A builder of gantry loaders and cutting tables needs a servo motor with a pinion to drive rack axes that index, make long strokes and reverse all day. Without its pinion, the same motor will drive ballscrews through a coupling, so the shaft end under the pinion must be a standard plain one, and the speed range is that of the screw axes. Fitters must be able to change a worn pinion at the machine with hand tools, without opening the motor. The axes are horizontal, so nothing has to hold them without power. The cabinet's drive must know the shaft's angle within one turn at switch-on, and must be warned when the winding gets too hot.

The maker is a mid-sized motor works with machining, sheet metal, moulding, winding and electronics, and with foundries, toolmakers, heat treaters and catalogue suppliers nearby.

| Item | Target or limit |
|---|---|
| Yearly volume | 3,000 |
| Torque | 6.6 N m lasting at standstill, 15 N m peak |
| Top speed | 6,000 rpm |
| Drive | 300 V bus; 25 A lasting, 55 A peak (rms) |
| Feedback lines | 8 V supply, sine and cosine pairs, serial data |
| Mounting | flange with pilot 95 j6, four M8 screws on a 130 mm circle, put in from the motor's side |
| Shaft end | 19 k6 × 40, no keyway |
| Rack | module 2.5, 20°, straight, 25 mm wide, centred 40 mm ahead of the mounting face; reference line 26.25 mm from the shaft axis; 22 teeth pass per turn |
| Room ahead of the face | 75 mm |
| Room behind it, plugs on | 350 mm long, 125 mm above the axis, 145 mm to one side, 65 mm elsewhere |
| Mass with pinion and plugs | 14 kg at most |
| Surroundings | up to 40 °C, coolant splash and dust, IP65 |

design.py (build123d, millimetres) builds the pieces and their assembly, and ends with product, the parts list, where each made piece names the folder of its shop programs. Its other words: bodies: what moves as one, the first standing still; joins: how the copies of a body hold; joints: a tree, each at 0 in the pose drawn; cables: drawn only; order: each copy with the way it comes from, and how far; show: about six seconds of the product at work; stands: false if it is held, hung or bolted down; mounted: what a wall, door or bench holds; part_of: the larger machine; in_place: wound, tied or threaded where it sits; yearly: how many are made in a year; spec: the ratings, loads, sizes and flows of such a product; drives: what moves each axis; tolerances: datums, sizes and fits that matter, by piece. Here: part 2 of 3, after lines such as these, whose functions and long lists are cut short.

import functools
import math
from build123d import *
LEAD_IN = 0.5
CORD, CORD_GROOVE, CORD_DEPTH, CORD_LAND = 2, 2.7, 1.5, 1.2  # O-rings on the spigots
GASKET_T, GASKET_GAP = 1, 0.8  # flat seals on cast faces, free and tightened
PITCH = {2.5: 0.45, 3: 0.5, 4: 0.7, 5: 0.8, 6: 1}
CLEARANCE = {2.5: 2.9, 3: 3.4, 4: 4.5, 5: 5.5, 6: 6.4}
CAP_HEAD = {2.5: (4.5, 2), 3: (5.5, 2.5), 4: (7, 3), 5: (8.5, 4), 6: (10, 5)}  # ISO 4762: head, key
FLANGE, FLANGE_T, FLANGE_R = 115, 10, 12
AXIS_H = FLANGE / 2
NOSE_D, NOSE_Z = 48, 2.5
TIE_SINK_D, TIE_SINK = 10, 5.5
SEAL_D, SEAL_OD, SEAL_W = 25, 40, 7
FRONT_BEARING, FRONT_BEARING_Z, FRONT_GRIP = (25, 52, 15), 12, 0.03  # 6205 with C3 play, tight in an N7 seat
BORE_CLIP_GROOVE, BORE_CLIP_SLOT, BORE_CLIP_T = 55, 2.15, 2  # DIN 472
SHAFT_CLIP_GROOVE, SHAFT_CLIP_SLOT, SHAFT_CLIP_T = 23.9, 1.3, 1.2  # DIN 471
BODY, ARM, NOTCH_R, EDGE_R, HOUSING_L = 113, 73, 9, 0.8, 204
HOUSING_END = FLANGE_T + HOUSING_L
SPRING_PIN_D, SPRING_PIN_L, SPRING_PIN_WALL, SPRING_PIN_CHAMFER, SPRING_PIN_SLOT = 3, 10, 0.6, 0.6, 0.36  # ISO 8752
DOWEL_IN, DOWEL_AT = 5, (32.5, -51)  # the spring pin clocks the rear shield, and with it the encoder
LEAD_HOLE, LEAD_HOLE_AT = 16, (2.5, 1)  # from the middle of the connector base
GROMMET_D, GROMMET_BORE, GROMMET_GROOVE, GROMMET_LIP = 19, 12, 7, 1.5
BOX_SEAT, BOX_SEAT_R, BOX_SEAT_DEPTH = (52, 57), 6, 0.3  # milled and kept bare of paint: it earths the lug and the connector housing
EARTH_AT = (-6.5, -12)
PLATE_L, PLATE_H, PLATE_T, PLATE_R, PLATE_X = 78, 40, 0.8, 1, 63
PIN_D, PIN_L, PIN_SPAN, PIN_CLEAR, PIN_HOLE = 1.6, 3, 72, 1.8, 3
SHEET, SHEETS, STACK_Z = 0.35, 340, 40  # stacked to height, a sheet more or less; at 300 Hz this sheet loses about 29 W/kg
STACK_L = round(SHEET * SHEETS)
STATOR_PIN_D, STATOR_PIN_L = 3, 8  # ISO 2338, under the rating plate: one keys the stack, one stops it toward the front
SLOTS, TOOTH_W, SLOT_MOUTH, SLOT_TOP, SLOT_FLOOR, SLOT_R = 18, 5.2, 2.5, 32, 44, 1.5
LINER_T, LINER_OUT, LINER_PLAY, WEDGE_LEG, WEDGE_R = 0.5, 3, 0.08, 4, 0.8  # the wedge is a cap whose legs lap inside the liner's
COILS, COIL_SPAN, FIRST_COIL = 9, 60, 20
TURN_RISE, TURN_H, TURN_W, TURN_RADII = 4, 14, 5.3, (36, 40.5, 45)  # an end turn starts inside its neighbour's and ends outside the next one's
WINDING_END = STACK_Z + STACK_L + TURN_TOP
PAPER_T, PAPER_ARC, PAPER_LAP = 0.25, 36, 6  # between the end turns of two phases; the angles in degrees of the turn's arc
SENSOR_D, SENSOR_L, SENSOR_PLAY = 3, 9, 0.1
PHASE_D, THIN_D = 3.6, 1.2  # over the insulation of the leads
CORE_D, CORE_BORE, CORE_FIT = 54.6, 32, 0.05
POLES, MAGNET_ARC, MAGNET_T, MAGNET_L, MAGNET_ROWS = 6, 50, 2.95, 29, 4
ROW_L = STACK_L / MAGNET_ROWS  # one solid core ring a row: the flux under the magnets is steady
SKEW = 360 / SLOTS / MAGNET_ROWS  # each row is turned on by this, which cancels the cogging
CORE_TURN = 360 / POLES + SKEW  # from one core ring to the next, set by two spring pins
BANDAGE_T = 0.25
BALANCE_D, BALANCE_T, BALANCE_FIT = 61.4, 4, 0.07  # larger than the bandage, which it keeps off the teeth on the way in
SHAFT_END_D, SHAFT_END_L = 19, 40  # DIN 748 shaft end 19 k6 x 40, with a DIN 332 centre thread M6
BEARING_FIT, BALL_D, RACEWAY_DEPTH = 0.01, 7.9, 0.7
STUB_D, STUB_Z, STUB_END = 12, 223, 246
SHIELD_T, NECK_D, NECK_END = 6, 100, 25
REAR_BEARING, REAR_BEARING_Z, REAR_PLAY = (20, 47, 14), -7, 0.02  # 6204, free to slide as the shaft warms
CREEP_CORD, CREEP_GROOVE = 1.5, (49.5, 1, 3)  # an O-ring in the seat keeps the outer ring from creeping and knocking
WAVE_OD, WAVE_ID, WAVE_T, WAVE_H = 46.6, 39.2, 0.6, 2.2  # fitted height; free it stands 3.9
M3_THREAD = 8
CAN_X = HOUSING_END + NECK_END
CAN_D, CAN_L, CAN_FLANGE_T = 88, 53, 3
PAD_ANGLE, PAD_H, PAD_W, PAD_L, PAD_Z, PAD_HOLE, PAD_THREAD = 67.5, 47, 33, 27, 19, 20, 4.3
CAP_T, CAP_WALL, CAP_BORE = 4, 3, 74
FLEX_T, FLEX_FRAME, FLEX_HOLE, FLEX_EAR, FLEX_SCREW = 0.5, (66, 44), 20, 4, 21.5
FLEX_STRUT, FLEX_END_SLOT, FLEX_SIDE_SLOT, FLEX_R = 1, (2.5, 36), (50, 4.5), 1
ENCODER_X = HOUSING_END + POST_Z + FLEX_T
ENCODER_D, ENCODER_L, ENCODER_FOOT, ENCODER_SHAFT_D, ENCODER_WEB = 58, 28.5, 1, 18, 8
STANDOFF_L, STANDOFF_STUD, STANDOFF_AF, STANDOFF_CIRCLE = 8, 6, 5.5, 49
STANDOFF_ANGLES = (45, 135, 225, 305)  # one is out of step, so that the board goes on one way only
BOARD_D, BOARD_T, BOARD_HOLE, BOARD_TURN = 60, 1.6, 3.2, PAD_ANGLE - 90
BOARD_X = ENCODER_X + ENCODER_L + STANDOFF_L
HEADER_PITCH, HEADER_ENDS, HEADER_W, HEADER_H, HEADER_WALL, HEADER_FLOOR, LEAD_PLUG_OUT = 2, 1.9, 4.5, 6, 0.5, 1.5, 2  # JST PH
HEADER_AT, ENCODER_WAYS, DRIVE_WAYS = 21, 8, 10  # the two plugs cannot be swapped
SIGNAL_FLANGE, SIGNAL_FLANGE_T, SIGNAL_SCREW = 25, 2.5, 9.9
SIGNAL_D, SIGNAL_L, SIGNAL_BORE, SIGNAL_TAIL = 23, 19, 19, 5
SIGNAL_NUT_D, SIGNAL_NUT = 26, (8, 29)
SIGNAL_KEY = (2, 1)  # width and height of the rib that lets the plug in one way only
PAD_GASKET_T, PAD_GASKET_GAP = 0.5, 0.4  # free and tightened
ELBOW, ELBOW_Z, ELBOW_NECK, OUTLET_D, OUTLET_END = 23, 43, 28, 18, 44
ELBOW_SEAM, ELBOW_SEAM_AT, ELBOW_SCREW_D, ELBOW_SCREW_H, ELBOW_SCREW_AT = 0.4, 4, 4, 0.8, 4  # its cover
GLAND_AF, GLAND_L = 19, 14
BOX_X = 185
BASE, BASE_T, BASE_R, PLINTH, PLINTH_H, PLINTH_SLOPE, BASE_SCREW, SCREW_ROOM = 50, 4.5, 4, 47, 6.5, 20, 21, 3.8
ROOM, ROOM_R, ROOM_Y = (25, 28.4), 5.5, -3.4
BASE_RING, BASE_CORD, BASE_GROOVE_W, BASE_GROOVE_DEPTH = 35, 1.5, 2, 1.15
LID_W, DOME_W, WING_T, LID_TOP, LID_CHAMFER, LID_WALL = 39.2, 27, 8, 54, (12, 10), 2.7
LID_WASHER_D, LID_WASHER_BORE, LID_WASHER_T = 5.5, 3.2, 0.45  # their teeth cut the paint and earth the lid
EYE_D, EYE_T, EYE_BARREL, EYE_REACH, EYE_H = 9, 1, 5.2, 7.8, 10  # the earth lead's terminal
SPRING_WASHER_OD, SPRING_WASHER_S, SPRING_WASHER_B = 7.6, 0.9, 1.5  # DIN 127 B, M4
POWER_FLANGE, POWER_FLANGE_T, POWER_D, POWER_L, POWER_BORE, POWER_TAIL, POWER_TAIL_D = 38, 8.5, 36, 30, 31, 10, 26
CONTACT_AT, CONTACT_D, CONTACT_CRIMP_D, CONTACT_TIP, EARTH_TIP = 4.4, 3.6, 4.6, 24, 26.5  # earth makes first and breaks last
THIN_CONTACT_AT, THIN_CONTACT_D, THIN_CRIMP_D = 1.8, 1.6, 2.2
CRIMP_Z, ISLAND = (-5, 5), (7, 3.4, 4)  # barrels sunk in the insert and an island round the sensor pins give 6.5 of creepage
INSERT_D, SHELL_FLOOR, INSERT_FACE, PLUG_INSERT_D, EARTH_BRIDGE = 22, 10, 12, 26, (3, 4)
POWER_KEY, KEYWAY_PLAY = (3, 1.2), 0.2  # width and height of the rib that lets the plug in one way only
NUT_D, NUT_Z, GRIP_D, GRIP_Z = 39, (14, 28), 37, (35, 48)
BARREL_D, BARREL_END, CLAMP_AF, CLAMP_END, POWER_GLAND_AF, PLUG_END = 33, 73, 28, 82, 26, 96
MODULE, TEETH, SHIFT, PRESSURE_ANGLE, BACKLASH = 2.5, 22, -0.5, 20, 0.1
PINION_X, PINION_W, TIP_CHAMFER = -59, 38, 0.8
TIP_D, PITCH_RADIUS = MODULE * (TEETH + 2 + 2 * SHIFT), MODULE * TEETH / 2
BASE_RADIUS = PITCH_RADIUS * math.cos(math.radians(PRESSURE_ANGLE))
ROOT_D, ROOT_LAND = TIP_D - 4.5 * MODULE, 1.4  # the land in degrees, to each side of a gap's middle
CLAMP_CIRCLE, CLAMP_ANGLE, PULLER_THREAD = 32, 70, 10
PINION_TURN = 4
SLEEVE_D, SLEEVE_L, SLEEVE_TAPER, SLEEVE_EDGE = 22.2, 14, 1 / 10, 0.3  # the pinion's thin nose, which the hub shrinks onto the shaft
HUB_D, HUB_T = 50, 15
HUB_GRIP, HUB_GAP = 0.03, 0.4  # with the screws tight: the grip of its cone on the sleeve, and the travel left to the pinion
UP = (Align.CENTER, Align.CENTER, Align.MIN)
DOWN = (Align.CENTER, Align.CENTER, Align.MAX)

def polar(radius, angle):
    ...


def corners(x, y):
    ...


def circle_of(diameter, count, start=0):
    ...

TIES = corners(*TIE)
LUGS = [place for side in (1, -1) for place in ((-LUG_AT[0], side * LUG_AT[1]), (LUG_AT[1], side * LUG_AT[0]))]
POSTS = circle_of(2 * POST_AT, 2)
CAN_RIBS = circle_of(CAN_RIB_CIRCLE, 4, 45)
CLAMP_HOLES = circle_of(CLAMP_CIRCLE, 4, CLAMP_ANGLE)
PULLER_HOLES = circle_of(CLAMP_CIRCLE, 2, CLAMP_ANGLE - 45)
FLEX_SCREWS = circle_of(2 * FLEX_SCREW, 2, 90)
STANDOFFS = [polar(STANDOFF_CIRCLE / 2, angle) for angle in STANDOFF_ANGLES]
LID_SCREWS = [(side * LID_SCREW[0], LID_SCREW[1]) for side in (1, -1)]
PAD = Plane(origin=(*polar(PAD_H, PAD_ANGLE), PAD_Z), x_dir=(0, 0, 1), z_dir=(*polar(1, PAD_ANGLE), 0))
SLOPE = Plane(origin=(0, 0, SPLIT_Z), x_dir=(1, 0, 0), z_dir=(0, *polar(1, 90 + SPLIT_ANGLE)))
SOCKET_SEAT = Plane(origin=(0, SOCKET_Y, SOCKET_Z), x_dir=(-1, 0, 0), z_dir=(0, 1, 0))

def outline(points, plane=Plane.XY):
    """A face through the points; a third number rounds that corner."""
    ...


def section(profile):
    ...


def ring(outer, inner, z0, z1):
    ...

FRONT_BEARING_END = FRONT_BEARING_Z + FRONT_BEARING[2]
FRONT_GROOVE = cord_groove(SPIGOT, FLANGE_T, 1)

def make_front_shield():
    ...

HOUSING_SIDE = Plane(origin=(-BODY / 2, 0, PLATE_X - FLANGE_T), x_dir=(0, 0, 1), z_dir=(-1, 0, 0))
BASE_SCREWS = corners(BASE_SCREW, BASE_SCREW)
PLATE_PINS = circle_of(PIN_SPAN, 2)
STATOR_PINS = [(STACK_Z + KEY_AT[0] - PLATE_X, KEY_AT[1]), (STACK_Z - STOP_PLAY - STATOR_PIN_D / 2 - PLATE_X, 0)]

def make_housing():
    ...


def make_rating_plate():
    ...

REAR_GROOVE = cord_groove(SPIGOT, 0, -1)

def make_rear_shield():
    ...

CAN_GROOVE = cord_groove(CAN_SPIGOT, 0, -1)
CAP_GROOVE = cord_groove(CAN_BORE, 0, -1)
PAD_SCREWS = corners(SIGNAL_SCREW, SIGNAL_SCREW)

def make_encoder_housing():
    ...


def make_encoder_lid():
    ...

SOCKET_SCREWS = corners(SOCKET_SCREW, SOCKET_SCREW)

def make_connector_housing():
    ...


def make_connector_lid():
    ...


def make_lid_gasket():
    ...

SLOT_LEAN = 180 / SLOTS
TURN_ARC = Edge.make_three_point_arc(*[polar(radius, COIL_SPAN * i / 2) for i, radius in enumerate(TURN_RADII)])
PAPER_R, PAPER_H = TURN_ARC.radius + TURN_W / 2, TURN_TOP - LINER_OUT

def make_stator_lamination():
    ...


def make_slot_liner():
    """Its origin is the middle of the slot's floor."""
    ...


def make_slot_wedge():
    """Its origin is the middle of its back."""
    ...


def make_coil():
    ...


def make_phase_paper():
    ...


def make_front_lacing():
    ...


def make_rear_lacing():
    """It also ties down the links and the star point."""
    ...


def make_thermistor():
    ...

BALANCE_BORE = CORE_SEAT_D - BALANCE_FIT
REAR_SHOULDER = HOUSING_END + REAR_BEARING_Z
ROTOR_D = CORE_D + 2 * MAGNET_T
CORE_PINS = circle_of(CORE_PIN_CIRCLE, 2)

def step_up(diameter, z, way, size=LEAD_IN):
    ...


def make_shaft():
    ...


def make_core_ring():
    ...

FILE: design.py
def make_balance_ring():
    with BuildPart() as disc:
        revolve(ring(BALANCE_D, BALANCE_BORE, 0, BALANCE_T), Axis.Z)
        chamfer(disc.edges().filter_by(GeomType.CIRCLE), LEAD_IN)
    return disc.part


def make_magnet():
    with BuildPart() as magnet:
        revolve(ring(ROTOR_D, CORE_D, -MAGNET_L / 2, MAGNET_L / 2), Axis.Z, MAGNET_ARC)
    return magnet.part


def make_bandage():
    with BuildPart() as bandage:
        revolve(ring(ROTOR_D + 2 * BANDAGE_T, ROTOR_D, 0, STACK_L), Axis.Z)
    return bandage.part


# ---------------------------------------------------------------- Pinion and clamp
SLEEVE_END = PINION_W + SLEEVE_L


def pinion_bore(stock=0.0):
    """From the sleeve's end to the front face, with that much left to grind."""
    bore = SHAFT_END_D - stock
    return [(SHAFT_END_D + 2 * SLEEVE_EDGE, SLEEVE_END), (bore, SLEEVE_END - SLEEVE_EDGE - stock / 2), (bore, LEAD_IN + stock / 2), (SHAFT_END_D + 2 * LEAD_IN, 0)]


def sleeve_profile(stock=0.0):
    """From the sleeve's end to its root."""
    return [(SLEEVE_D - SLEEVE_TAPER * SLEEVE_L + stock, SLEEVE_END), (SLEEVE_D + stock, PINION_W)]


def tooth_half_angle(radius):
    def involute(angle):
        return math.tan(angle) - angle

    alpha = math.radians(PRESSURE_ANGLE)
    thickness = MODULE * (math.pi / 2 + 2 * SHIFT * math.tan(alpha)) - BACKLASH
    return math.degrees(thickness / (2 * PITCH_RADIUS) + involute(alpha) - involute(math.acos(min(BASE_RADIUS / radius, 1))))


def make_pinion():
    half_pitch, foot, top = 180 / TEETH, ROOT_D / 2 + 0.75 * MODULE, TIP_D / 2 + 0.2
    radii = [top + (foot - top) * i / 7 for i in range(8)]
    with BuildSketch() as gap:
        with BuildLine():
            flank = Spline(*[polar(r, half_pitch - tooth_half_angle(r)) for r in radii])
            root = TangentArc(flank @ 1, polar(ROOT_D / 2, ROOT_LAND), tangent=flank % 1)
            mirror(about=Plane.XZ)
            for end in (flank @ 0, root @ 1):
                Line(end, (end.X, -end.Y))
        make_face()
    with BuildPart() as pinion:
        Cylinder(TIP_D / 2, PINION_W, align=UP)
        chamfer(pinion.edges().filter_by(GeomType.CIRCLE), TIP_CHAMFER)
        with BuildSketch():
            with PolarLocations(0, TEETH, half_pitch):
                add(gap.sketch)
        extrude(amount=PINION_W, dir=(0, 0, 1), mode=Mode.SUBTRACT)
        revolve(section([(0, SLEEVE_END), *sleeve_profile(), (0, PINION_W)]), Axis.Z)
        revolve(section([(0, SLEEVE_END), *pinion_bore(), (0, 0)]), Axis.Z, mode=Mode.SUBTRACT)
        with Locations(*CLAMP_HOLES):
            Cylinder(CLEARANCE[6] / 2, PINION_W, align=UP, mode=Mode.SUBTRACT)
        with Locations(*PULLER_HOLES):  # two screws in these threads push the hub off its cone
            Cylinder(6 / 2, PULLER_THREAD, align=UP, mode=Mode.SUBTRACT)
            with Locations((0, 0, PULLER_THREAD)):
                Cylinder(CLEARANCE[6] / 2, PINION_W, align=UP, mode=Mode.SUBTRACT)
    return pinion.part


HUB_PROFILE = [*step_up(HUB_D, 0, 1), (HUB_D, HUB_T - LEAD_IN), (HUB_D - 2 * LEAD_IN, HUB_T)]


def hub_bore(stock=0.0):
    """From the pinion's side to the back, with that much left to grind."""
    mouth, edge = SLEEVE_D - SLEEVE_TAPER * HUB_GAP - HUB_GRIP, LEAD_IN + stock / 2
    cone = [(mouth - SLEEVE_TAPER * z - stock, z) for z in (edge, HUB_T - edge)]
    return [(cone[0][0] + 2 * edge, 0), *cone, (cone[1][0] + 2 * edge, HUB_T)]


def make_pinion_hub():
    with BuildPart() as hub:
        revolve(section(HUB_PROFILE + hub_bore()[::-1]), Axis.Z)
        with Locations(*CLAMP_HOLES):
            Cylinder(6 / 2, HUB_T, align=UP, mode=Mode.SUBTRACT)
    return hub.part


# ---------------------------------------------------------------- Encoder, torque plate and board
def make_torque_plate():
    """Struts at the ends give one way and struts at the sides the other: 120 N/mm at most across the axis, soft along it, and 3,900 N m/rad round it."""
    with BuildPart() as plate:
        with BuildSketch() as plan:
            RectangleRounded(*FLEX_FRAME, FLEX_R + FLEX_STRUT)
            with PolarLocations((FLEX_FRAME[0] - FLEX_END_SLOT[0]) / 2 - FLEX_STRUT, 2):
                RectangleRounded(*FLEX_END_SLOT, FLEX_R, mode=Mode.SUBTRACT)
            with PolarLocations((FLEX_FRAME[1] - FLEX_SIDE_SLOT[1]) / 2 - FLEX_STRUT, 2, 90):
                RectangleRounded(*FLEX_SIDE_SLOT, FLEX_R, rotation=90, mode=Mode.SUBTRACT)
            with Locations(*POSTS, *FLEX_SCREWS):
                Circle(FLEX_EAR)
            fillet(plan.vertices().filter_by(lambda v: any(math.dist((v.X, v.Y), ear) < FLEX_EAR + 0.1 and min(abs(v.X - ear[0]), abs(v.Y - ear[1])) > 0.1
                                                           for ear in POSTS + FLEX_SCREWS)), FLEX_R / 2)
            Circle(FLEX_HOLE / 2, mode=Mode.SUBTRACT)
            with Locations(*POSTS, *FLEX_SCREWS):
                Circle(CLEARANCE[3] / 2, mode=Mode.SUBTRACT)
        extrude(amount=FLEX_T)
    return plate.part


BOARD_POSTS = [polar(STANDOFF_CIRCLE / 2, angle + BOARD_TURN) for angle in STANDOFF_ANGLES]


def make_encoder_body():
    with BuildPart() as body:
        revolve(ring(ENCODER_D, ENCODER_SHAFT_D + 0.06, ENCODER_FOOT, ENCODER_L), Axis.Z)
        chamfer(body.edges().filter_by(GeomType.CIRCLE).group_by(SortBy.RADIUS)[-1], LEAD_IN)
        revolve(ring(ENCODER_SHAFT_D + 8.4, 0, ENCODER_L / 3 - 0.05, 2 * ENCODER_L / 3 + 0.05), Axis.Z, mode=Mode.SUBTRACT)
        with Locations(*FLEX_SCREWS):
            Cylinder(FLEX_EAR, ENCODER_FOOT + 1, align=UP)
            Cylinder(3 / 2, M3_THREAD, align=UP, mode=Mode.SUBTRACT)
        with Locations(*[(x, y, ENCODER_L) for x, y in BOARD_POSTS]):
            Cylinder(3 / 2, M3_THREAD, align=DOWN, mode=Mode.SUBTRACT)
    return body.part


ENCODER_SEAT = STUB_END - ENCODER_X


def make_encoder_shaft():
    with BuildPart() as shaft:
        revolve(section([(STUB_D + 1, -3), (ENCODER_SHAFT_D, -3), (ENCODER_SHAFT_D, ENCODER_L / 3), (ENCODER_SHAFT_D + 8, ENCODER_L / 3), (ENCODER_SHAFT_D + 8, 2 * ENCODER_L / 3),
                         (ENCODER_SHAFT_D, 2 * ENCODER_L / 3), (ENCODER_SHAFT_D, ENCODER_L), (TIE_SINK_D, ENCODER_L), (TIE_SINK_D, ENCODER_SEAT + ENCODER_WEB),
                         (CLEARANCE[5], ENCODER_SEAT + ENCODER_WEB), (CLEARANCE[5], ENCODER_SEAT), (STUB_D, ENCODER_SEAT), (STUB_D, -2.5)]), Axis.Z)
    return shaft.part


def make_feedback_board():
    with BuildPart() as board:
        with BuildSketch():
            Circle(BOARD_D / 2)
            with Locations(*STANDOFFS):
                Circle(BOARD_HOLE / 2, mode=Mode.SUBTRACT)
        extrude(amount=BOARD_T)
    return board.part


def make_standoff():
    run_out = 1.5 * PITCH[3]
    with BuildPart() as standoff:
        Cylinder(0.59 * STANDOFF_AF, STANDOFF_L, align=UP)
        chamfer(standoff.edges().filter_by(GeomType.CIRCLE), 0.08 * STANDOFF_AF)
        with BuildSketch():
            RegularPolygon(STANDOFF_AF / 2, 6, major_radius=False, rotation=30)
        extrude(amount=STANDOFF_L, mode=Mode.INTERSECT)
        with Locations((0, 0, STANDOFF_L)):
            Cylinder(3 / 2, STANDOFF_STUD, align=DOWN, mode=Mode.SUBTRACT)
        Cylinder(3 / 2 - 0.65 * PITCH[3], run_out, align=DOWN)
        with Locations((0, 0, -run_out)):
            Cylinder(3 / 2, STANDOFF_STUD - run_out, align=DOWN)
        chamfer(standoff.edges().group_by(Axis.Z)[0], 0.6 * PITCH[3])
    return standoff.part


HEADER_CORNER, PLUG_GRIP = 3, 0.04


def header(ways):
    length = HEADER_PITCH * ways + HEADER_ENDS
    with BuildPart() as shroud:
        Box(length, HEADER_W, HEADER_H, align=UP)
        with Locations((0, 0, HEADER_FLOOR)):
            Box(length - 2 * HEADER_WALL, HEADER_W - 2 * HEADER_WALL, HEADER_H, align=UP, mode=Mode.SUBTRACT)
            Box(length - 2 * HEADER_CORNER, HEADER_W, HEADER_H, align=(Align.CENTER, Align.MAX, Align.MIN), mode=Mode.SUBTRACT)
    return shroud.part


def lead_plug(ways):
    length, depth = HEADER_PITCH * ways + HEADER_ENDS, HEADER_H - HEADER_FLOOR
    with BuildPart() as plug:
        with Locations((0, 0, HEADER_FLOOR)):
            Box(length - 2 * HEADER_WALL + PLUG_GRIP, HEADER_W - 2 * HEADER_WALL, depth, align=UP)
            Box(length - 2 * HEADER_CORNER - 0.4, HEADER_W / 2, depth, align=(Align.CENTER, Align.MAX, Align.MIN))
        with Locations((0, 0, HEADER_H)):
            Box(length, HEADER_W, LEAD_PLUG_OUT, align=UP)
    return plug.part


def make_board_header():
    return header(ENCODER_WAYS)


def make_lead_plug():
    return lead_plug(ENCODER_WAYS)


def make_drive_header():
    return header(DRIVE_WAYS)


def make_drive_plug():
    return lead_plug(DRIVE_WAYS)


# ---------------------------------------------------------------- Sockets and plugs
def knurl(diameter, z0, z1, ridges):
    """A band of straight knurling."""
    points = [polar(diameter / 2 - 0.35 * (i % 2), 180 * i / ridges) for i in range(2 * ridges)]
    with BuildPart() as band:
        extrude(outline(points, Plane.XY.offset(z0)), z1 - z0, dir=(0, 0, 1))
    return band.part


def hexagon(flats, z0, z1):
    """A hexagon with turned corners."""
    with BuildPart() as nut:
        with BuildSketch(Plane.XY.offset(z0)):
            RegularPolygon(flats / 2, 6, major_radius=False)
        extrude(amount=z1 - z0)
        revolve(section([(0, z0), (flats - 0.5, z0), (1.12 * flats, z0 + 1), (1.12 * flats, z1 - 1), (flats - 0.5, z1), (0, z1)]), Axis.Z, mode=Mode.INTERSECT)
    return nut.part


def key_rib(bore, key, z0, z1, play=0.0):
    """A polarising rib at the top of a bore, or with play its keyway."""
    width, height = key
    with BuildPart() as polariser:
        with Locations((0, bore / 2 - height - play, z0)):
            Box(width + play, 2 * height, z1 - z0, align=(Align.CENTER, Align.MIN, Align.MIN))
    return polariser.part


CONTACTS = corners(CONTACT_AT, CONTACT_AT)
EARTH_CONTACT, *PHASE_CONTACTS = CONTACTS
THIN_CONTACTS = circle_of(2 * THIN_CONTACT_AT, 2)
SOCKET_SINK = 4


def make_power_socket():
    with BuildPart() as shell:
        with BuildSketch():
            RectangleRounded(POWER_FLANGE, POWER_FLANGE, 4)
        extrude(amount=POWER_FLANGE_T)
        fillet(shell.edges().group_by(Axis.Z)[-1] + shell.edges().group_by(Axis.Z)[0], 0.8)
        revolve(section([(0, -POWER_TAIL), (POWER_TAIL_D, -POWER_TAIL), (POWER_TAIL_D, 0), (POWER_D - 2, 0), (POWER_D - 2, NUT_Z[0]), (POWER_D, NUT_Z[0] + 1),
                         (POWER_D, POWER_L), (0, POWER_L)]), Axis.Z)
        revolve(section([(0, -POWER_TAIL), (INSERT_D, -POWER_TAIL), (INSERT_D, SHELL_FLOOR), (POWER_BORE, SHELL_FLOOR), (POWER_BORE, POWER_L), (0, POWER_L)]), Axis.Z, mode=Mode.SUBTRACT)
        add(key_rib(POWER_BORE, POWER_KEY, SHELL_FLOOR, POWER_L))
        with Locations(*SOCKET_SCREWS):
            Cylinder(CLEARANCE[3] / 2, POWER_FLANGE_T, align=UP, mode=Mode.SUBTRACT)
            with Locations((0, 0, POWER_FLANGE_T)):
                Cylinder(3, SOCKET_SINK, align=DOWN, mode=Mode.SUBTRACT)
    return shell.part


def make_earth_bridge():
    """From the earth contact's barrel to the bare bore of the socket's shell."""
    with BuildPart() as bridge:
        with BuildSketch():
            with Locations(EARTH_CONTACT):
                Rectangle(INSERT_D, EARTH_BRIDGE[0], 45, align=(Align.MIN, Align.CENTER))
                Circle(CONTACT_CRIMP_D / 2, mode=Mode.SUBTRACT)
            Circle(INSERT_D / 2, mode=Mode.INTERSECT)
        extrude(amount=EARTH_BRIDGE[1])
    return bridge.part


def make_power_insert():
    with BuildPart() as insert:
        revolve(section([(0, -POWER_TAIL), (INSERT_D, -POWER_TAIL), (INSERT_D, SHELL_FLOOR), (POWER_BORE, SHELL_FLOOR), (POWER_BORE, INSERT_FACE), (0, INSERT_FACE)]), Axis.Z)
        with BuildSketch(Plane.XY.offset(INSERT_FACE)):
            SlotOverall(*ISLAND[:2])
        extrude(amount=ISLAND[2])
        add(key_rib(POWER_BORE, POWER_KEY, SHELL_FLOOR, INSERT_FACE), mode=Mode.SUBTRACT)
        add(make_earth_bridge(), mode=Mode.SUBTRACT)
        for places, pin, crimp in ((CONTACTS, CONTACT_D, CONTACT_CRIMP_D), (THIN_CONTACTS, THIN_CONTACT_D, THIN_CRIMP_D)):
            with Locations(*[(x, y, CRIMP_Z[1]) for x, y in places]):
                Cylinder(pin / 2, POWER_L, align=UP, mode=Mode.SUBTRACT)
                Cylinder(crimp / 2, POWER_L, align=DOWN, mode=Mode.SUBTRACT)
    return insert.part


def contact(diameter, crimp, tip):
    """Crimped on its lead, and then clicked into the insert from behind."""
    with BuildPart() as pin:
        revolve(section([(0, CRIMP_Z[0]), (crimp, CRIMP_Z[0]), (crimp, CRIMP_Z[1]), (diameter, CRIMP_Z[1]), (diameter, tip, 0.4 * diameter), (0, tip)]), Axis.Z)
    return pin.part


def make_power_contact():
    return contact(CONTACT_D, CONTACT_CRIMP_D, CONTACT_TIP)


def make_earth_contact():
    return contact(CONTACT_D, CONTACT_CRIMP_D, EARTH_TIP)


def make_sensor_contact():
    return contact(THIN_CONTACT_D, THIN_CRIMP_D, CONTACT_TIP)


def make_power_plug_insert():
    """With its contact sleeves."""
    with BuildPart() as insert:
        revolve(ring(PLUG_INSERT_D, 0, INSERT_FACE, POWER_L), Axis.Z)
        with BuildSketch(Plane.XY.offset(INSERT_FACE)):
            SlotOverall(ISLAND[0] + KEYWAY_PLAY, ISLAND[1] + KEYWAY_PLAY)
        extrude(amount=ISLAND[2] + KEYWAY_PLAY, mode=Mode.SUBTRACT)
        for places, pin in ((CONTACTS, CONTACT_D), (THIN_CONTACTS, THIN_CONTACT_D)):
            with Locations(*places):
                Cylinder(pin / 2, EARTH_TIP + 1, align=UP, mode=Mode.SUBTRACT)
    return insert.part


def make_power_plug():
    """The plug's shell: its nose with the keyway, the barrel and the cable gland."""
    with BuildPart() as plug:
        revolve(section([(0, POWER_L), (PLUG_INSERT_D, POWER_L), (PLUG_INSERT_D, INSERT_FACE), (POWER_BORE - 0.2, INSERT_FACE), (POWER_BORE - 0.2, POWER_L),
                         (BARREL_D, POWER_L), (BARREL_D, GRIP_Z[0] - 2), (BARREL_D - 2, GRIP_Z[0] - 2),
                         (BARREL_D - 2, GRIP_Z[1] + 1), (BARREL_D, GRIP_Z[1] + 1), (BARREL_D, BARREL_END, 1), (POWER_GLAND_AF - 2, BARREL_END),
                         (POWER_GLAND_AF - 2, PLUG_END, 3), (POWER_GLAND_AF - 10, PLUG_END), (POWER_GLAND_AF - 10, BARREL_END - 5), (0, BARREL_END - 5)]), Axis.Z)
        add(key_rib(POWER_BORE, POWER_KEY, INSERT_FACE, POWER_L, KEYWAY_PLAY), mode=Mode.SUBTRACT)
        with BuildPart():  # spanner flats
            add(hexagon(CLAMP_AF, BARREL_END, CLAMP_END))
            add(hexagon(POWER_GLAND_AF, CLAMP_END + 1.5, PLUG_END - 4))
            Cylinder(POWER_GLAND_AF / 2 - 3, PLUG_END, align=UP, mode=Mode.SUBTRACT)
    return plug.part


def make_power_plug_nut():
    with BuildPart() as nut:
        revolve(section([(0, NUT_Z[0]), (NUT_D - 1.5, NUT_Z[0]), (NUT_D - 0.8, NUT_Z[0] + 0.5), (NUT_D - 0.8, POWER_L + 0.5), (GRIP_D - 2, POWER_L + 2), (GRIP_D - 2, GRIP_Z[1]), (0, GRIP_Z[1])]), Axis.Z)
        add(knurl(NUT_D, NUT_Z[0] + 3, NUT_Z[1], 60))
        add(knurl(GRIP_D, *GRIP_Z, 60))
        revolve(section([(0, NUT_Z[0]), (POWER_D, NUT_Z[0]), (POWER_D, POWER_L + 0.2), (BARREL_D + 0.2, POWER_L + 0.2), (BARREL_D + 0.2, GRIP_Z[0] - 2),
                         (BARREL_D - 1.8, GRIP_Z[0] - 2), (BARREL_D - 1.8, GRIP_Z[1]), (0, GRIP_Z[1])]), Axis.Z, mode=Mode.SUBTRACT)
    return nut.part


SIGNAL_PINS = circle_of(13, 9) + circle_of(5, 3)


def make_feedback_socket():
    with BuildPart() as socket:
        with BuildSketch():
            RectangleRounded(SIGNAL_FLANGE, SIGNAL_FLANGE, 2.5)
            with Locations(*PAD_SCREWS):
                Circle(CLEARANCE[2.5] / 2, mode=Mode.SUBTRACT)
        extrude(amount=SIGNAL_FLANGE_T)
        revolve(section([(0, -SIGNAL_TAIL), (PAD_HOLE - 0.2, -SIGNAL_TAIL), (PAD_HOLE - 0.2, 0), (SIGNAL_D - 1.5, 0), (SIGNAL_D - 1.5, SIGNAL_NUT[0]), (SIGNAL_D, SIGNAL_NUT[0] + 1),
                         (SIGNAL_D, SIGNAL_L), (SIGNAL_BORE, SIGNAL_L), (SIGNAL_BORE, SIGNAL_NUT[0]), (0, SIGNAL_NUT[0])]), Axis.Z)
        with Locations(*[(x, y, SIGNAL_NUT[0]) for x, y in SIGNAL_PINS]):
            Cylinder(0.5, 6, align=UP)
        add(key_rib(SIGNAL_BORE, SIGNAL_KEY, SIGNAL_NUT[0], SIGNAL_L))
    return socket.part


def make_feedback_plug():
    outlet = Plane(origin=(0, 0, ELBOW_Z), x_dir=(0, 1, 0), z_dir=(1, 0, 0))
    with BuildPart() as plug:
        with Locations((0, 0, ELBOW_Z)):
            Box(ELBOW, ELBOW, ELBOW)
        chamfer(plug.edges().filter_by(Axis.Y).group_by(Axis.Z)[-1].sort_by(Axis.X)[0], 7)
        fillet(plug.edges(), 1.5)
        with BuildSketch(Plane.XY.offset(ELBOW_Z + ELBOW_SEAM_AT)):
            Rectangle(2 * ELBOW, 2 * ELBOW)
            RectangleRounded(ELBOW - 2 * ELBOW_SEAM, ELBOW - 2 * ELBOW_SEAM, 1.5, mode=Mode.SUBTRACT)
        extrude(amount=-ELBOW_SEAM, mode=Mode.SUBTRACT)
        with Locations((ELBOW_SCREW_AT, 0, ELBOW_Z + ELBOW / 2)):
            Cylinder(ELBOW_SCREW_D / 2, ELBOW_SCREW_H, align=UP)
            Box(2 * ELBOW_SCREW_D, ELBOW_SCREW_H, ELBOW_SCREW_H, align=UP, mode=Mode.SUBTRACT)
        for distance, width, radius in ((ELBOW / 2 - 2, ELBOW - 0.4, 2), (ELBOW_NECK - 4, ELBOW - 2, 6), (ELBOW_NECK, OUTLET_D + 0.4, OUTLET_D / 2)):
            with BuildSketch(outlet.offset(distance)):
                RectangleRounded(width, width, radius)
        loft(ruled=True)
        with Locations(outlet):
            Cylinder(OUTLET_D / 2, OUTLET_END, align=UP)
        revolve(section([(0, SIGNAL_NUT[0]), (SIGNAL_BORE - 0.2, SIGNAL_NUT[0]), (SIGNAL_BORE - 0.2, SIGNAL_L), (SIGNAL_D - 0.4, SIGNAL_L), (SIGNAL_D - 0.4, SIGNAL_L + 3),
                         (SIGNAL_BORE, SIGNAL_L + 3), (SIGNAL_BORE, ELBOW_Z), (0, ELBOW_Z)]), Axis.Z)
        with Locations(*[(x, y, SIGNAL_NUT[0]) for x, y in SIGNAL_PINS]):
            Cylinder(0.5, 7, align=UP, mode=Mode.SUBTRACT)
        add(key_rib(SIGNAL_BORE, SIGNAL_KEY, SIGNAL_NUT[0], SIGNAL_L, KEYWAY_PLAY), mode=Mode.SUBTRACT)
    return plug.part


def make_feedback_plug_nut():
    with BuildPart() as nut:
        revolve(ring(SIGNAL_NUT_D - 0.8, 0, *SIGNAL_NUT), Axis.Z)
        add(knurl(SIGNAL_NUT_D, SIGNAL_NUT[0] + 2, SIGNAL_NUT[1] - 1, 40))
        revolve(section([(0, SIGNAL_NUT[0]), (SIGNAL_D, SIGNAL_NUT[0]), (SIGNAL_D, SIGNAL_L + 3), (SIGNAL_BORE + 0.2, SIGNAL_L + 3), (SIGNAL_BORE + 0.2, SIGNAL_NUT[1]), (0, SIGNAL_NUT[1])]),
                Axis.Z, mode=Mode.SUBTRACT)
    return nut.part


def make_feedback_gland():
    with BuildPart() as gland:
        revolve(section([(0, 0), (GLAND_AF - 2, 0), (GLAND_AF - 2, GLAND_L, 2.5), (0, GLAND_L)]), Axis.Z)
        add(hexagon(GLAND_AF, 0, 4))
        add(hexagon(GLAND_AF - 1, 5.5, GLAND_L - 2.5))
        Cylinder(GLAND_AF / 4, GLAND_L, align=UP, mode=Mode.SUBTRACT)
    return gland.part


def flange_seal(side, hole, screws, size, thickness):
    with BuildPart() as seal:
        with BuildSketch():
            RectangleRounded(side, side, size)
            Circle(hole / 2, mode=Mode.SUBTRACT)
            with Locations(*screws):
                Circle(CLEARANCE[size] / 2, mode=Mode.SUBTRACT)
        extrude(amount=thickness / 2, both=True)
    return seal.part


def make_power_socket_seal():
    return flange_seal(POWER_FLANGE - 1, POWER_TAIL_D + 0.2, SOCKET_SCREWS, 3, GASKET_T)


def make_feedback_socket_seal():
    return flange_seal(SIGNAL_FLANGE, PAD_HOLE, PAD_SCREWS, 2.5, PAD_GASKET_T)


def make_grommet():
    """Its origin is the top of the wall that it sits in."""
    top, low = GROMMET_LIP, -GROMMET_GROOVE - GROMMET_LIP
    with BuildPart() as grommet:
        revolve(section([(GROMMET_BORE, top, 1), (GROMMET_D, top, 1), (GROMMET_D, 0), (LEAD_HOLE, 0), (LEAD_HOLE, -GROMMET_GROOVE), (GROMMET_D, -GROMMET_GROOVE),
                         (GROMMET_D, low, 1), (GROMMET_BORE, low, 1)]), Axis.Z)
    return grommet.part


def make_earth_lug():
    with BuildPart() as terminal:
        with BuildSketch():
            Circle(EYE_D / 2)
            SlotCenterPoint((EYE_REACH / 2, 0), (EYE_REACH, 0), EYE_BARREL)
            Circle(4.3 / 2, mode=Mode.SUBTRACT)
        extrude(amount=EYE_T)
        with Locations((EYE_REACH, 0, EYE_T)):
            Cylinder(EYE_BARREL / 2, EYE_H - EYE_T, align=UP)
            Cylinder(EYE_BARREL / 2 - 0.8, EYE_H, align=UP, mode=Mode.SUBTRACT)
    return terminal.part


# ---------------------------------------------------------------- Standard parts
def make_cap_screw(size, length):
    """ISO 4762."""
    head, key = CAP_HEAD[size]
    with BuildPart() as screw:
        revolve(section([(0, -length), (0.76 * size, -length), (size, 0.12 * size - length), (size, 0), (head, 0), (head, 0.9 * size), (0.9 * head, size), (0, size)]), Axis.Z)
        with BuildSketch(Plane.XY.offset(size)):
            RegularPolygon(key / 2, 6, major_radius=False)
        extrude(amount=-0.55 * size, mode=Mode.SUBTRACT)
    return screw.part


def make_button_screw(length):
    """ISO 7380, M3."""
    with BuildPart() as screw:
        with BuildSketch(Plane.XZ):
            with BuildLine():
                Polyline((1.15, 1.65), (0, 1.65), (0, -length), (1.15, -length), (1.5, 0.36 - length), (1.5, 0), (2.85, 0), (2.85, 0.25))
                RadiusArc((1.15, 1.65), (2.85, 0.25), 3)
            make_face()
        revolve(axis=Axis.Z)
        with BuildSketch(Plane.XY.offset(1.65)):
            RegularPolygon(1, 6, major_radius=False)
        extrude(amount=-1, mode=Mode.SUBTRACT)
    return screw.part


def race_diameter(bearing):
    return bearing[0] + 8.6


def ball_track(bearing, play):
    """The ring that the balls sweep; it dips into the inner ring's raceway."""
    with BuildPart() as track:
        with Locations((0, 0, bearing[2] / 2)):
            Torus(race_diameter(bearing) / 2 + BALL_D / 2 - RACEWAY_DEPTH, BALL_D / 2 + play)
    return track.part


def make_inner_ring(bearing):
    with BuildPart() as race:
        revolve(ring(race_diameter(bearing), bearing[0], 0, bearing[2]), Axis.Z)
        add(ball_track(bearing, 0.05), mode=Mode.SUBTRACT)
    return race.part


def make_outer_ring(bearing):
    """With the balls and seals."""
    with BuildPart() as race:
        revolve(ring(bearing[1], race_diameter(bearing) + 0.1, 0, bearing[2]), Axis.Z)
        chamfer(race.edges().filter_by(GeomType.CIRCLE), 0.3)
        add(ball_track(bearing, 0))
    return race.part


def make_o_ring(bore, cord):
    with BuildPart() as seal:
        Torus((bore + cord) / 2, cord / 2)
    return seal.part


def make_shaft_seal():
    """Its closed back, with the second lip, is at z = 0."""
    r, h, w = SEAL_D / 2, (SEAL_OD - SEAL_D) / 2, SEAL_W
    case = [(0.93, 0), (1, 0.1), (1, 0.9), (0.93, 1), (0.76, 1), (0.72, 0.95), (0.72, 0.28)]
    lip = [(0.3, 0.28), (0.25, 0.42), (0.3, 0.56), (0.3, 0.76), (0.36, 0.8), (0.36, 0.88), (0.3, 0.95), (0.23, 0.95), (0, 0.72), (0.205, 0.28), (0.2, 0.22), (0, 0.1), (0, 0.04), (0.22, 0)]
    with BuildPart() as seal:
        with BuildSketch(Plane.XZ):
            add(outline([(r + a * h, b * w) for a, b in case] + [(r + a * w, b * w) for a, b in lip]))
            with Locations((r + 0.34 * w, 0.66 * w)):
                Circle(0.07 * w)  # the garter spring
        revolve(axis=Axis.Z)
    return seal.part


def make_wave_spring():
    wave = (WAVE_H - WAVE_T) / 2
    edges = [Edge.make_spline([(*polar(d / 2, a), wave + wave * math.cos(math.radians(3 * a))) for a in range(0, 360, 10)], periodic=True) for d in (WAVE_ID, WAVE_OD)]
    with BuildPart() as spring:
        extrude(Face.make_surface_from_curves(*edges), amount=WAVE_T, dir=(0, 0, 1))
    return spring.part

def make_bore_circlip():
    outer, width, ear, hole, gap = BORE_CLIP_GROOVE / 2, 4.7, 6.7, 2.5, 7.6
    with BuildPart() as clip:
        with BuildSketch():
            Circle(outer + 1)
            with Locations((0, -0.2 * width)):
                Circle(outer - 0.8 * width, mode=Mode.SUBTRACT)
            with Locations((0, -outer)):
                RectangleRounded(gap + 4 * hole, 2 * ear + 1, 1)
            Circle(outer, mode=Mode.INTERSECT)
            Rectangle(gap, 2 * outer, align=(Align.CENTER, Align.MAX), mode=Mode.SUBTRACT)
            with Locations(*[(side * (gap / 2 + hole), ear / 2 + 1 - outer) for side in (-1, 1)]):
                Circle(hole / 2, mode=Mode.SUBTRACT)
        extrude(amount=BORE_CLIP_T)
    return clip.part


def make_shaft_circlip():
    inner, width, ear, hole, gap = SHAFT_CLIP_GROOVE / 2, 3, 4.4, 2, 4.2
    with BuildPart() as clip:
        with BuildSketch():
            with Locations((0, 0.2 * width)):
                Circle(inner + 0.8 * width)
            Rectangle(gap + 4 * hole, 2 * inner, align=(Align.CENTER, Align.MAX))
            Circle(inner + ear, mode=Mode.INTERSECT)
            Circle(inner, mode=Mode.SUBTRACT)
            Rectangle(gap, 2 * inner, align=(Align.CENTER, Align.MAX), mode=Mode.SUBTRACT)
            with Locations(*[(side * (gap / 2 + hole), hole + 0.6 - inner - ear) for side in (-1, 1)]):
                Circle(hole / 2, mode=Mode.SUBTRACT)
        extrude(amount=SHAFT_CLIP_T)
    return clip.part


def make_spring_pin_pin():
    with BuildPart() as pin:
        with Locations((0, 0, -SPRING_PIN_L / 2)):
            Cylinder(SPRING_PIN_D / 2, SPRING_PIN_L)
            chamfer(pin.edges().filter_by(GeomType.CIRCLE), SPRING_PIN_CHAMFER, 0.5 * SPRING_PIN_WALL)
            Cylinder(SPRING_PIN_D / 2 - SPRING_PIN_WALL, SPRING_PIN_L, mode=Mode.SUBTRACT)
        with Locations((0, -SPRING_PIN_D / 2, -SPRING_PIN_L / 2)):
            Box(SPRING_PIN_SLOT, SPRING_PIN_D, SPRING_PIN_L, mode=Mode.SUBTRACT)
    return pin.part


def make_spring_washer_washer():
    with BuildPart() as washer:
        Cylinder(SPRING_WASHER_OD / 2, SPRING_WASHER_S, align=(Align.CENTER, Align.CENTER, Align.MIN))
        Cylinder(SPRING_WASHER_OD / 2 - SPRING_WASHER_B, 3 * SPRING_WASHER_S, mode=Mode.SUBTRACT)
        with Locations(Location((SPRING_WASHER_OD / 2, 0, SPRING_WASHER_S / 2), (30, 0, 0))):  # the slanting split
            Box(SPRING_WASHER_OD / 2, 0.12 * SPRING_WASHER_B + 0.1, 4 * SPRING_WASHER_S, mode=Mode.SUBTRACT)
    return washer.part


def make_lid_washer():
    with BuildPart() as washer:
        revolve(ring(LID_WASHER_D, LID_WASHER_BORE, 0, LID_WASHER_T), Axis.Z)
    return washer.part


def make_stator_pin():
    """ISO 2338."""
    with BuildPart() as pin:
        Cylinder(STATOR_PIN_D / 2, STATOR_PIN_L, align=UP)
        chamfer(pin.edges().filter_by(GeomType.CIRCLE), 0.1 * STATOR_PIN_D)
    return pin.part


def make_plate_pin():
    """ISO 8746."""
    with BuildPart() as pin:
        with BuildSketch(Plane.XZ):
            with BuildLine():
                TangentArc((0, 1), (1.4, 0), tangent=(1, 0))
                Polyline((1.4, 0), (PIN_D / 2, 0), (PIN_D / 2, 0.5 - PIN_L), (0.38 * PIN_D, -PIN_L), (0, -PIN_L), (0, 1))
            make_face()
        revolve(axis=Axis.Z)
    return pin.part


# ---------------------------------------------------------------- Places
def at(x, turn=0.0):
    """On the motor's axis, x behind the flange face."""
    return Plane(origin=(x, 0, AXIS_H), x_dir=(0, 1, 0), z_dir=(1, 0, 0)).location * Rot(0, 0, turn)


def in_groove(x, groove):
    return at(x + (groove[1] + groove[2]) / 2)


FLIP = Rot(180, 0, 0)
TOP = AXIS_H + BODY / 2 - BOX_SEAT_DEPTH
BOX = Pos(BOX_X, 0, TOP)
LID = BOX * SLOPE.offset(GASKET_GAP).location
SOCKET = BOX * SOCKET_SEAT.offset(GASKET_GAP).location
FEEDBACK = at(CAN_X) * PAD.offset(PAD_GASKET_GAP).location
PLATE = at(FLANGE_T) * HOUSING_SIDE.location
DRIVE_HEADER, ENCODER_HEADER = [at(BOARD_X + BOARD_T, BOARD_TURN + turn) * Pos(0, HEADER_AT) for turn in (0, 180)]
CAP_X = CAN_X + CAN_L
MAGNET_PLACES = [(STACK_Z + ROW_L * (row + 0.5), 360 * pole / POLES + SKEW * row) for row in range(MAGNET_ROWS) for pole in range(POLES)]  # north and south in turn
COIL_ANGLES = [FIRST_COIL + 360 * i / COILS for i in range(COILS)]
SENSOR_ANGLES = [angle + COIL_SPAN / 2 for angle in COIL_ANGLES[:3]]  # one in each phase
TURN_START = TURN_ARC @ 0 - TURN_ARC.arc_center
PAPER = Pos(TURN_ARC.arc_center) * Rot(0, 0, math.degrees(math.atan2(TURN_START.Y, TURN_START.X)) - PAPER_LAP)
PAPER_X = (STACK_Z - LINER_OUT - PAPER_H / 2, STACK_Z + STACK_L + LINER_OUT + PAPER_H / 2)

if __name__ == "__main__":
    stator_sheet, liner, wedge, coil, paper = make_stator_lamination(), make_slot_liner(), make_slot_wedge(), make_coil(), make_phase_paper()
    front_lacing, rear_lacing, thermistor, stator_pin = make_front_lacing(), make_rear_lacing(), make_thermistor(), make_stator_pin()
    core_ring, magnet, balance_ring, dowel, shield_ring = make_core_ring(), make_magnet(), make_balance_ring(), make_spring_pin_pin(), make_o_ring(FRONT_GROOVE[0], CORD)
    front_screw, rear_screw, clamp_screw, base_screw = make_cap_screw(5, 16), make_cap_screw(5, 16), make_cap_screw(6, 50), make_cap_screw(4, 10)
    can_screw, socket_screw, lid_screw, pad_screw = make_cap_screw(3, 10), make_cap_screw(3, 10), make_cap_screw(3, 14), make_cap_screw(2.5, 6)
    cap_screw, flex_screw, board_screw = make_button_screw(10), make_button_screw(6), make_button_screw(6)
    standoff, plate_pin, lid_washer = make_standoff(), make_plate_pin(), make_lid_washer()
    power_contact, sensor_contact = make_power_contact(), make_sensor_contact()
    assembly = Compound(children=[
        at(FLANGE_T) * make_housing(),  # Housing-1
        at(0) * make_front_shield(),  # Front shield-1
        at(HOUSING_END) * make_rear_shield(),  # Rear shield-1
        at(CAN_X) * make_encoder_housing(),  # Encoder housing-1
        at(CAP_X) * make_encoder_lid(),  # Encoder lid-1
        *[at(TIE_SINK) * Pos(x, y) * FLIP * front_screw for x, y in TIES],  # Front screw
        *[at(HOUSING_END + SHIELD_T) * Pos(x, y) * rear_screw for x, y in TIES],  # Rear screw
        at(HOUSING_END - DOWEL_IN + SPRING_PIN_L) * Pos(*DOWEL_AT) * dowel,  # Dowel-1
        *[at(CAN_X + CAN_FLANGE_T) * Pos(x, y) * can_screw for x, y in LUGS],  # Encoder housing screw
        *[at(CAP_X + CAP_T) * Pos(x, y) * cap_screw for x, y in CAN_RIBS],  # Encoder lid screw
        in_groove(0, FRONT_GROOVE) * shield_ring,  # Shield O-ring-1
        in_groove(HOUSING_END, REAR_GROOVE) * shield_ring,  # Shield O-ring-2
        in_groove(CAN_X, CAN_GROOVE) * make_o_ring(CAN_GROOVE[0], CORD),  # Encoder housing O-ring-1
        in_groove(CAP_X, CAP_GROOVE) * make_o_ring(CAP_GROOVE[0], CORD),  # Encoder lid O-ring-1
        PLATE * make_rating_plate(),  # Rating plate-1
        *[PLATE * Pos(x, y, PLATE_T) * plate_pin for x, y in PLATE_PINS],  # Plate pin
        *[at(STACK_Z + SHEET * i) * stator_sheet for i in range(SHEETS)],  # Stator lamination
        *[at(STACK_Z - LINER_OUT, 360 * i / SLOTS) * Pos(SLOT_FLOOR, 0) * liner for i in range(SLOTS)],  # Slot liner
        *[at(STACK_Z - LINER_OUT, 360 * i / SLOTS) * Pos(SLOT_TOP, 0) * wedge for i in range(SLOTS)],  # Slot wedge
        *[at(STACK_Z + STACK_L / 2, angle) * coil for angle in COIL_ANGLES],  # Coil
        *[at(x, angle) * PAPER * paper for x in PAPER_X for angle in COIL_ANGLES],  # Phase paper
        *[at(STACK_Z, angle + SLOT_LEAN) * FLIP * front_lacing for angle in COIL_ANGLES],  # Front lacing
        *[at(STACK_Z + STACK_L, angle + SLOT_LEAN) * rear_lacing for angle in COIL_ANGLES],  # Rear lacing
        *[at(WINDING_END - SENSOR_L / 2, angle) * Pos(TURN_RADII[1], 0) * thermistor for angle in SENSOR_ANGLES],  # Thermistor
        *[PLATE * Pos(x, y, -STATOR_PIN_L) * stator_pin for x, y in STATOR_PINS],  # Stator pin
        at(0) * make_shaft(),  # Shaft-1
        *[at(STACK_Z + ROW_L * row, CORE_TURN * row) * core_ring for row in range(MAGNET_ROWS)],  # Core ring
        *[at(STACK_Z + ROW_L * (row + 1) + SPRING_PIN_L / 2, CORE_TURN * row) * Pos(x, y) * dowel for row in range(MAGNET_ROWS - 1) for x, y in CORE_PINS],  # Core pin
        *[at(x) * balance_ring for x in (STACK_Z - BALANCE_T, STACK_Z + STACK_L)],  # Balance ring
        *[at(x, angle - MAGNET_ARC / 2) * magnet for x, angle in MAGNET_PLACES],  # Magnet
        at(STACK_Z) * make_bandage(),  # Bandage-1
        at(FRONT_BEARING_Z) * make_inner_ring(FRONT_BEARING),  # Front bearing inner ring-1
        at(FRONT_BEARING_Z) * make_outer_ring(FRONT_BEARING),  # Front bearing outer ring-1
        at(REAR_SHOULDER) * make_inner_ring(REAR_BEARING),  # Rear bearing inner ring-1
        at(REAR_SHOULDER) * make_outer_ring(REAR_BEARING),  # Rear bearing outer ring-1
        at(FRONT_BEARING_END) * make_bore_circlip(),  # Bore circlip-1
        at(FRONT_BEARING_Z - SHAFT_CLIP_T) * make_shaft_circlip(),  # Shaft circlip-1
        at(REAR_SHOULDER + REAR_BEARING[2]) * make_wave_spring(),  # Wave spring-1
        in_groove(HOUSING_END, CREEP_GROOVE) * make_o_ring(CREEP_GROOVE[0] - 2 * CREEP_CORD, CREEP_CORD),  # Bearing O-ring-1
        at(NOSE_Z + SEAL_W) * FLIP * make_shaft_seal(),  # Shaft seal-1
        at(PINION_X, PINION_TURN) * make_pinion(),  # Pinion-1
        at(PINION_X + PINION_W + HUB_GAP, PINION_TURN) * make_pinion_hub(),  # Pinion hub-1
        *[at(PINION_X, PINION_TURN) * Pos(x, y) * FLIP * clamp_screw for x, y in CLAMP_HOLES],  # Clamp screw
        at(ENCODER_X) * make_encoder_body(),  # Encoder body-1
        at(ENCODER_X) * make_encoder_shaft(),  # Encoder shaft-1
        at(STUB_END + ENCODER_WEB) * make_cap_screw(5, 20),  # Encoder screw-1
        at(ENCODER_X - FLEX_T) * make_torque_plate(),  # Torque plate-1
        *[at(ENCODER_X - FLEX_T) * Pos(x, y) * FLIP * flex_screw for x, y in FLEX_SCREWS],  # Torque plate screw
        *[at(ENCODER_X) * Pos(x, y) * flex_screw for x, y in POSTS],  # Torque plate screw
        *[at(ENCODER_X + ENCODER_L, BOARD_TURN) * Pos(x, y) * standoff for x, y in STANDOFFS],  # Standoff
        at(BOARD_X, BOARD_TURN) * make_feedback_board(),  # Feedback board-1
        *[at(BOARD_X + BOARD_T, BOARD_TURN) * Pos(x, y) * board_screw for x, y in STANDOFFS],  # Board screw
        ENCODER_HEADER * make_board_header(),  # Board header-1
        ENCODER_HEADER * make_lead_plug(),  # Lead plug-1
        DRIVE_HEADER * make_drive_header(),  # Drive header-1
        DRIVE_HEADER * make_drive_plug(),  # Drive plug-1
        FEEDBACK * Pos(0, 0, -PAD_GASKET_GAP / 2) * make_feedback_socket_seal(),  # Feedback socket seal-1
        FEEDBACK * make_feedback_socket(),  # Feedback socket-1
        *[FEEDBACK * Pos(x, y, SIGNAL_FLANGE_T) * pad_screw for x, y in PAD_SCREWS],  # Feedback socket screw
        FEEDBACK * make_feedback_plug(),  # Feedback plug-1
        FEEDBACK * make_feedback_plug_nut(),  # Feedback plug nut-1
        FEEDBACK * Pos(OUTLET_END, 0, ELBOW_Z) * Rot(0, 90, 0) * make_feedback_gland(),  # Feedback gland-1
        BOX * make_connector_housing(),  # Connector housing-1
        BOX * Pos(0, ROOM_Y, BASE_GROOVE_DEPTH / 2) * make_o_ring(BASE_RING + BASE_GROOVE_W - BASE_CORD, BASE_CORD),  # Base O-ring-1
        *[BOX * Pos(x, y, BASE_T) * base_screw for x, y in BASE_SCREWS],  # Base screw
        LID * Pos(0, 0, -(GASKET_T + GASKET_GAP) / 2) * make_lid_gasket(),  # Lid gasket-1
        LID * make_connector_lid(),  # Connector lid-1
        *[LID * Pos(x, y, WING_T) * lid_washer for x, y in LID_SCREWS],  # Lid washer
        *[LID * Pos(x, y, WING_T + LID_WASHER_T) * lid_screw for x, y in LID_SCREWS],  # Connector lid screw
        BOX * Pos(*LEAD_HOLE_AT) * make_grommet(),  # Grommet-1
        BOX * Pos(*EARTH_AT) * make_earth_lug(),  # Earth lug-1
        BOX * Pos(*EARTH_AT, EYE_T) * make_spring_washer_washer(),  # Earth lock washer-1
        BOX * Pos(*EARTH_AT, EYE_T + SPRING_WASHER_S) * make_cap_screw(4, 8),  # Earth screw-1
        SOCKET * Pos(0, 0, -GASKET_GAP / 2) * make_power_socket_seal(),  # Power socket seal-1
        SOCKET * make_power_socket(),  # Power socket-1
        SOCKET * make_power_insert(),  # Power insert-1
        SOCKET * make_earth_bridge(),  # Earth bridge-1
        SOCKET * Pos(*EARTH_CONTACT) * make_earth_contact(),  # Earth contact-1
        *[SOCKET * Pos(x, y) * power_contact for x, y in PHASE_CONTACTS],  # Power contact
        *[SOCKET * Pos(x, y) * sensor_contact for x, y in THIN_CONTACTS],  # Sensor contact
        *[SOCKET * Pos(x, y, POWER_FLANGE_T - SOCKET_SINK) * socket_screw for x, y in SOCKET_SCREWS],  # Power socket screw
        SOCKET * make_power_plug(),  # Power plug-1
        SOCKET * make_power_plug_insert(),  # Power plug insert-1
        SOCKET * make_power_plug_nut(),  # Power plug nut-1
    ])


# ---------------------------------------------------------------- Leads
PHASE_WAYS = ((2, 3), (-2, 2), (4, -0.5))  # where each lead stands in the grommet
SENSOR_WAYS = ((-0.5, -5), (-3, -2.5))
STRAIGHT_IN, JUMPER_H = 9, 3  # a lead's straight end behind its contact, and the height of the thermistors' jumpers
CORE_COLOURS = ("red", "blue", "white", "brown", "pink", "black", "grey", "green", "yellow", "violet")
ALONG, BACK, UPWARD, OUTWARD = [1, 0, 0], [-1, 0, 0], [0, 0, 1], [0, 1, 0]


def spot(x, radius, angle):
    y, z = polar(radius, angle)
    return [x, y, AXIS_H + z]


def heading(along, outward, around, angle):
    return [along, *(a + b for a, b in zip(polar(outward, angle), polar(around, angle + 90)))]


def bend(start, way, then, radius):
    """The points of a quarter circle."""
    start, way, then = Vector(start), Vector(way), Vector(then)
    return [(list(start + way * radius * math.sin(t) + then * radius * (1 - math.cos(t))), list(way * math.cos(t) + then * math.sin(t))) for t in (0, math.pi / 4, math.pi / 2)]


def cable(diameter, finish, points):
    return {"d": diameter, "finish": finish, "through": [["frame", list(place), list(way)] for place, way in points]}


def level(start, end):
    return Vector(end[0] - start[0], end[1] - start[1], 0)


def into_contact(upright, contact_place):
    """From an upright lead round into the back of a contact. It is long enough to be crimped above the box and pushed home through the open lid."""
    tail = (SOCKET * Pos(*contact_place, CRIMP_Z[0])).position
    radius, aside = tail.Y - STRAIGHT_IN - upright[1], Vector(tail.X - upright[0], 0, 0)
    foot, (middle, slant), (end, _) = bend([*upright, tail.Z - radius], UPWARD, OUTWARD, radius)
    return [foot, (Vector(middle) + aside / 2, (Vector(slant) + aside / radius).normalized()), (Vector(end) + aside, OUTWARD), (tail, OUTWARD)]


def to_socket(start, way, contact_place):
    """From the winding round into the grommet, straight up, and into the power socket."""
    upright = [BOX_X + LEAD_HOLE_AT[0] + way[0], LEAD_HOLE_AT[1] + way[1]]
    first = level(start, upright)
    return bend(start, first.normalized(), UPWARD, first.length) + into_contact(upright, contact_place)


def earth_lead():
    barrel = [BOX_X + EARTH_AT[0] + EYE_REACH, EARTH_AT[1]]
    return [([*barrel, TOP + EYE_H / 2], UPWARD), *into_contact(barrel, EARTH_CONTACT)]


def sensor_pole(angle, side):
    return Vector(*spot(WINDING_END - THIN_D, TURN_RADII[1], angle)) + Vector(*heading(0, 0, side * THIN_D / 2, angle))


def sensor_lead(angle, side, way, contact_place):
    """Out of a thermistor at the end of the chain, and on to the power socket."""
    start = sensor_pole(angle, side)
    out = bend(start, ALONG, [0, side, 0], BOX_X + LEAD_HOLE_AT[0] + way[0] - start.X)
    return out[:-1] + to_socket(out[-1][0], way, contact_place)


def jumper(first, last):
    """From one thermistor under the lacing to the next."""
    out, home = [bend(sensor_pole(angle, side), ALONG, heading(0, 0, side, angle), JUMPER_H + THIN_D) for angle, side in ((first, 1), (last, -1))]
    middle = (first + last) / 2
    return [*out, (spot(WINDING_END + JUMPER_H, TURN_RADII[1], middle), heading(0, 0, 1, middle)), *[(place, -Vector(way)) for place, way in reversed(home)]]


def coil_start(number):
    return TURN_RADII[0], FIRST_COIL + 360 * (number - 1) / COILS


def coil_end(number):
    return TURN_RADII[-1], coil_start(number)[1] + COIL_SPAN


def link(first, last):
    """Along the back of the winding from one coil to another; each end is (radius, angle)."""
    steps = round((last[1] - first[1]) / 15)
    length = math.radians(last[1] - first[1]) * (first[0] + last[0]) / 2
    places = [[a + (b - a) * i / steps for a, b in zip(first, last)] for i in range(steps + 1)]
    return [(spot(WINDING_END + PHASE_D / 2, radius, angle), Vector(heading(0, last[0] - first[0], length, angle)).normalized()) for radius, angle in places]


def to_header(x, radius, angle, way, ways):
    """From a radial start out past the board's edge, and over it into one of a plug's ways."""
    outer, over, top = BOARD_D / 2 + 5, (BOARD_D / 2 + 5 - HEADER_AT) / 2, BOARD_X + BOARD_T + HEADER_H + LEAD_PLUG_OUT
    out, inward = heading(0, 1, 0, angle), heading(0, -1, 0, angle)
    aside = Vector(*heading(0, 0, HEADER_PITCH * (way - (ways - 1) / 2), angle))
    points = (bend(spot(x, radius, angle), out if radius < outer else inward, ALONG, abs(outer - radius)) + bend(spot(top, outer, angle), ALONG, inward, over)
              + bend(spot(top + over, outer - over, angle), inward, BACK, over)[1:])
    return [(aside + Vector(place), direction) for place, direction in points]


W_CONTACT, U_CONTACT, V_CONTACT = PHASE_CONTACTS
LEADS = [
    *[cable(PHASE_D, f"{colour} plastic", to_socket(spot(WINDING_END, *coil_start(n)), way, place))
      for n, colour, way, place in zip((2, 3, 4), ("brown", "black", "grey"), PHASE_WAYS, (U_CONTACT, V_CONTACT, W_CONTACT))],
    cable(PHASE_D, "green plastic", earth_lead()),
    *[cable(PHASE_D, "white plastic", link(coil_end(n), coil_start(n + 3))) for n in (2, 3, 4, 5, 6, 7)],
    *[cable(PHASE_D, "white plastic", link(coil_end(n), coil_end(n + 1))) for n in (8, 9)],  # the star point; round the stator, coil 10 is coil 1
    *[cable(THIN_D, "white plastic", sensor_lead(*end)) for end in zip(SENSOR_ANGLES[::2], (-1, 1), SENSOR_WAYS, THIN_CONTACTS[::-1])],
    *[cable(THIN_D, "yellow plastic", jumper(*pair)) for pair in zip(SENSOR_ANGLES, SENSOR_ANGLES[1:])],
    *[cable(THIN_D, f"{CORE_COLOURS[way]} plastic", to_header(CAN_X + PAD_Z, PAD_H + PAD_GASKET_GAP - SIGNAL_TAIL, PAD_ANGLE, way, DRIVE_WAYS)) for way in range(DRIVE_WAYS)],
    *[cable(THIN_D, f"{CORE_COLOURS[way]} plastic", to_header(CAN_X + PAD_Z - 4, ENCODER_D / 2 - 1, PAD_ANGLE + 180, way, ENCODER_WAYS)) for way in range(ENCODER_WAYS)],
]


# ---------------------------------------------------------------- Product
def copies(name, count, first=1):
    return [f"{name}-{i}" for i in range(first, first + count)]


def made(folder, material, finish):
    return {"folder": folder, "material": material, "finish": finish}
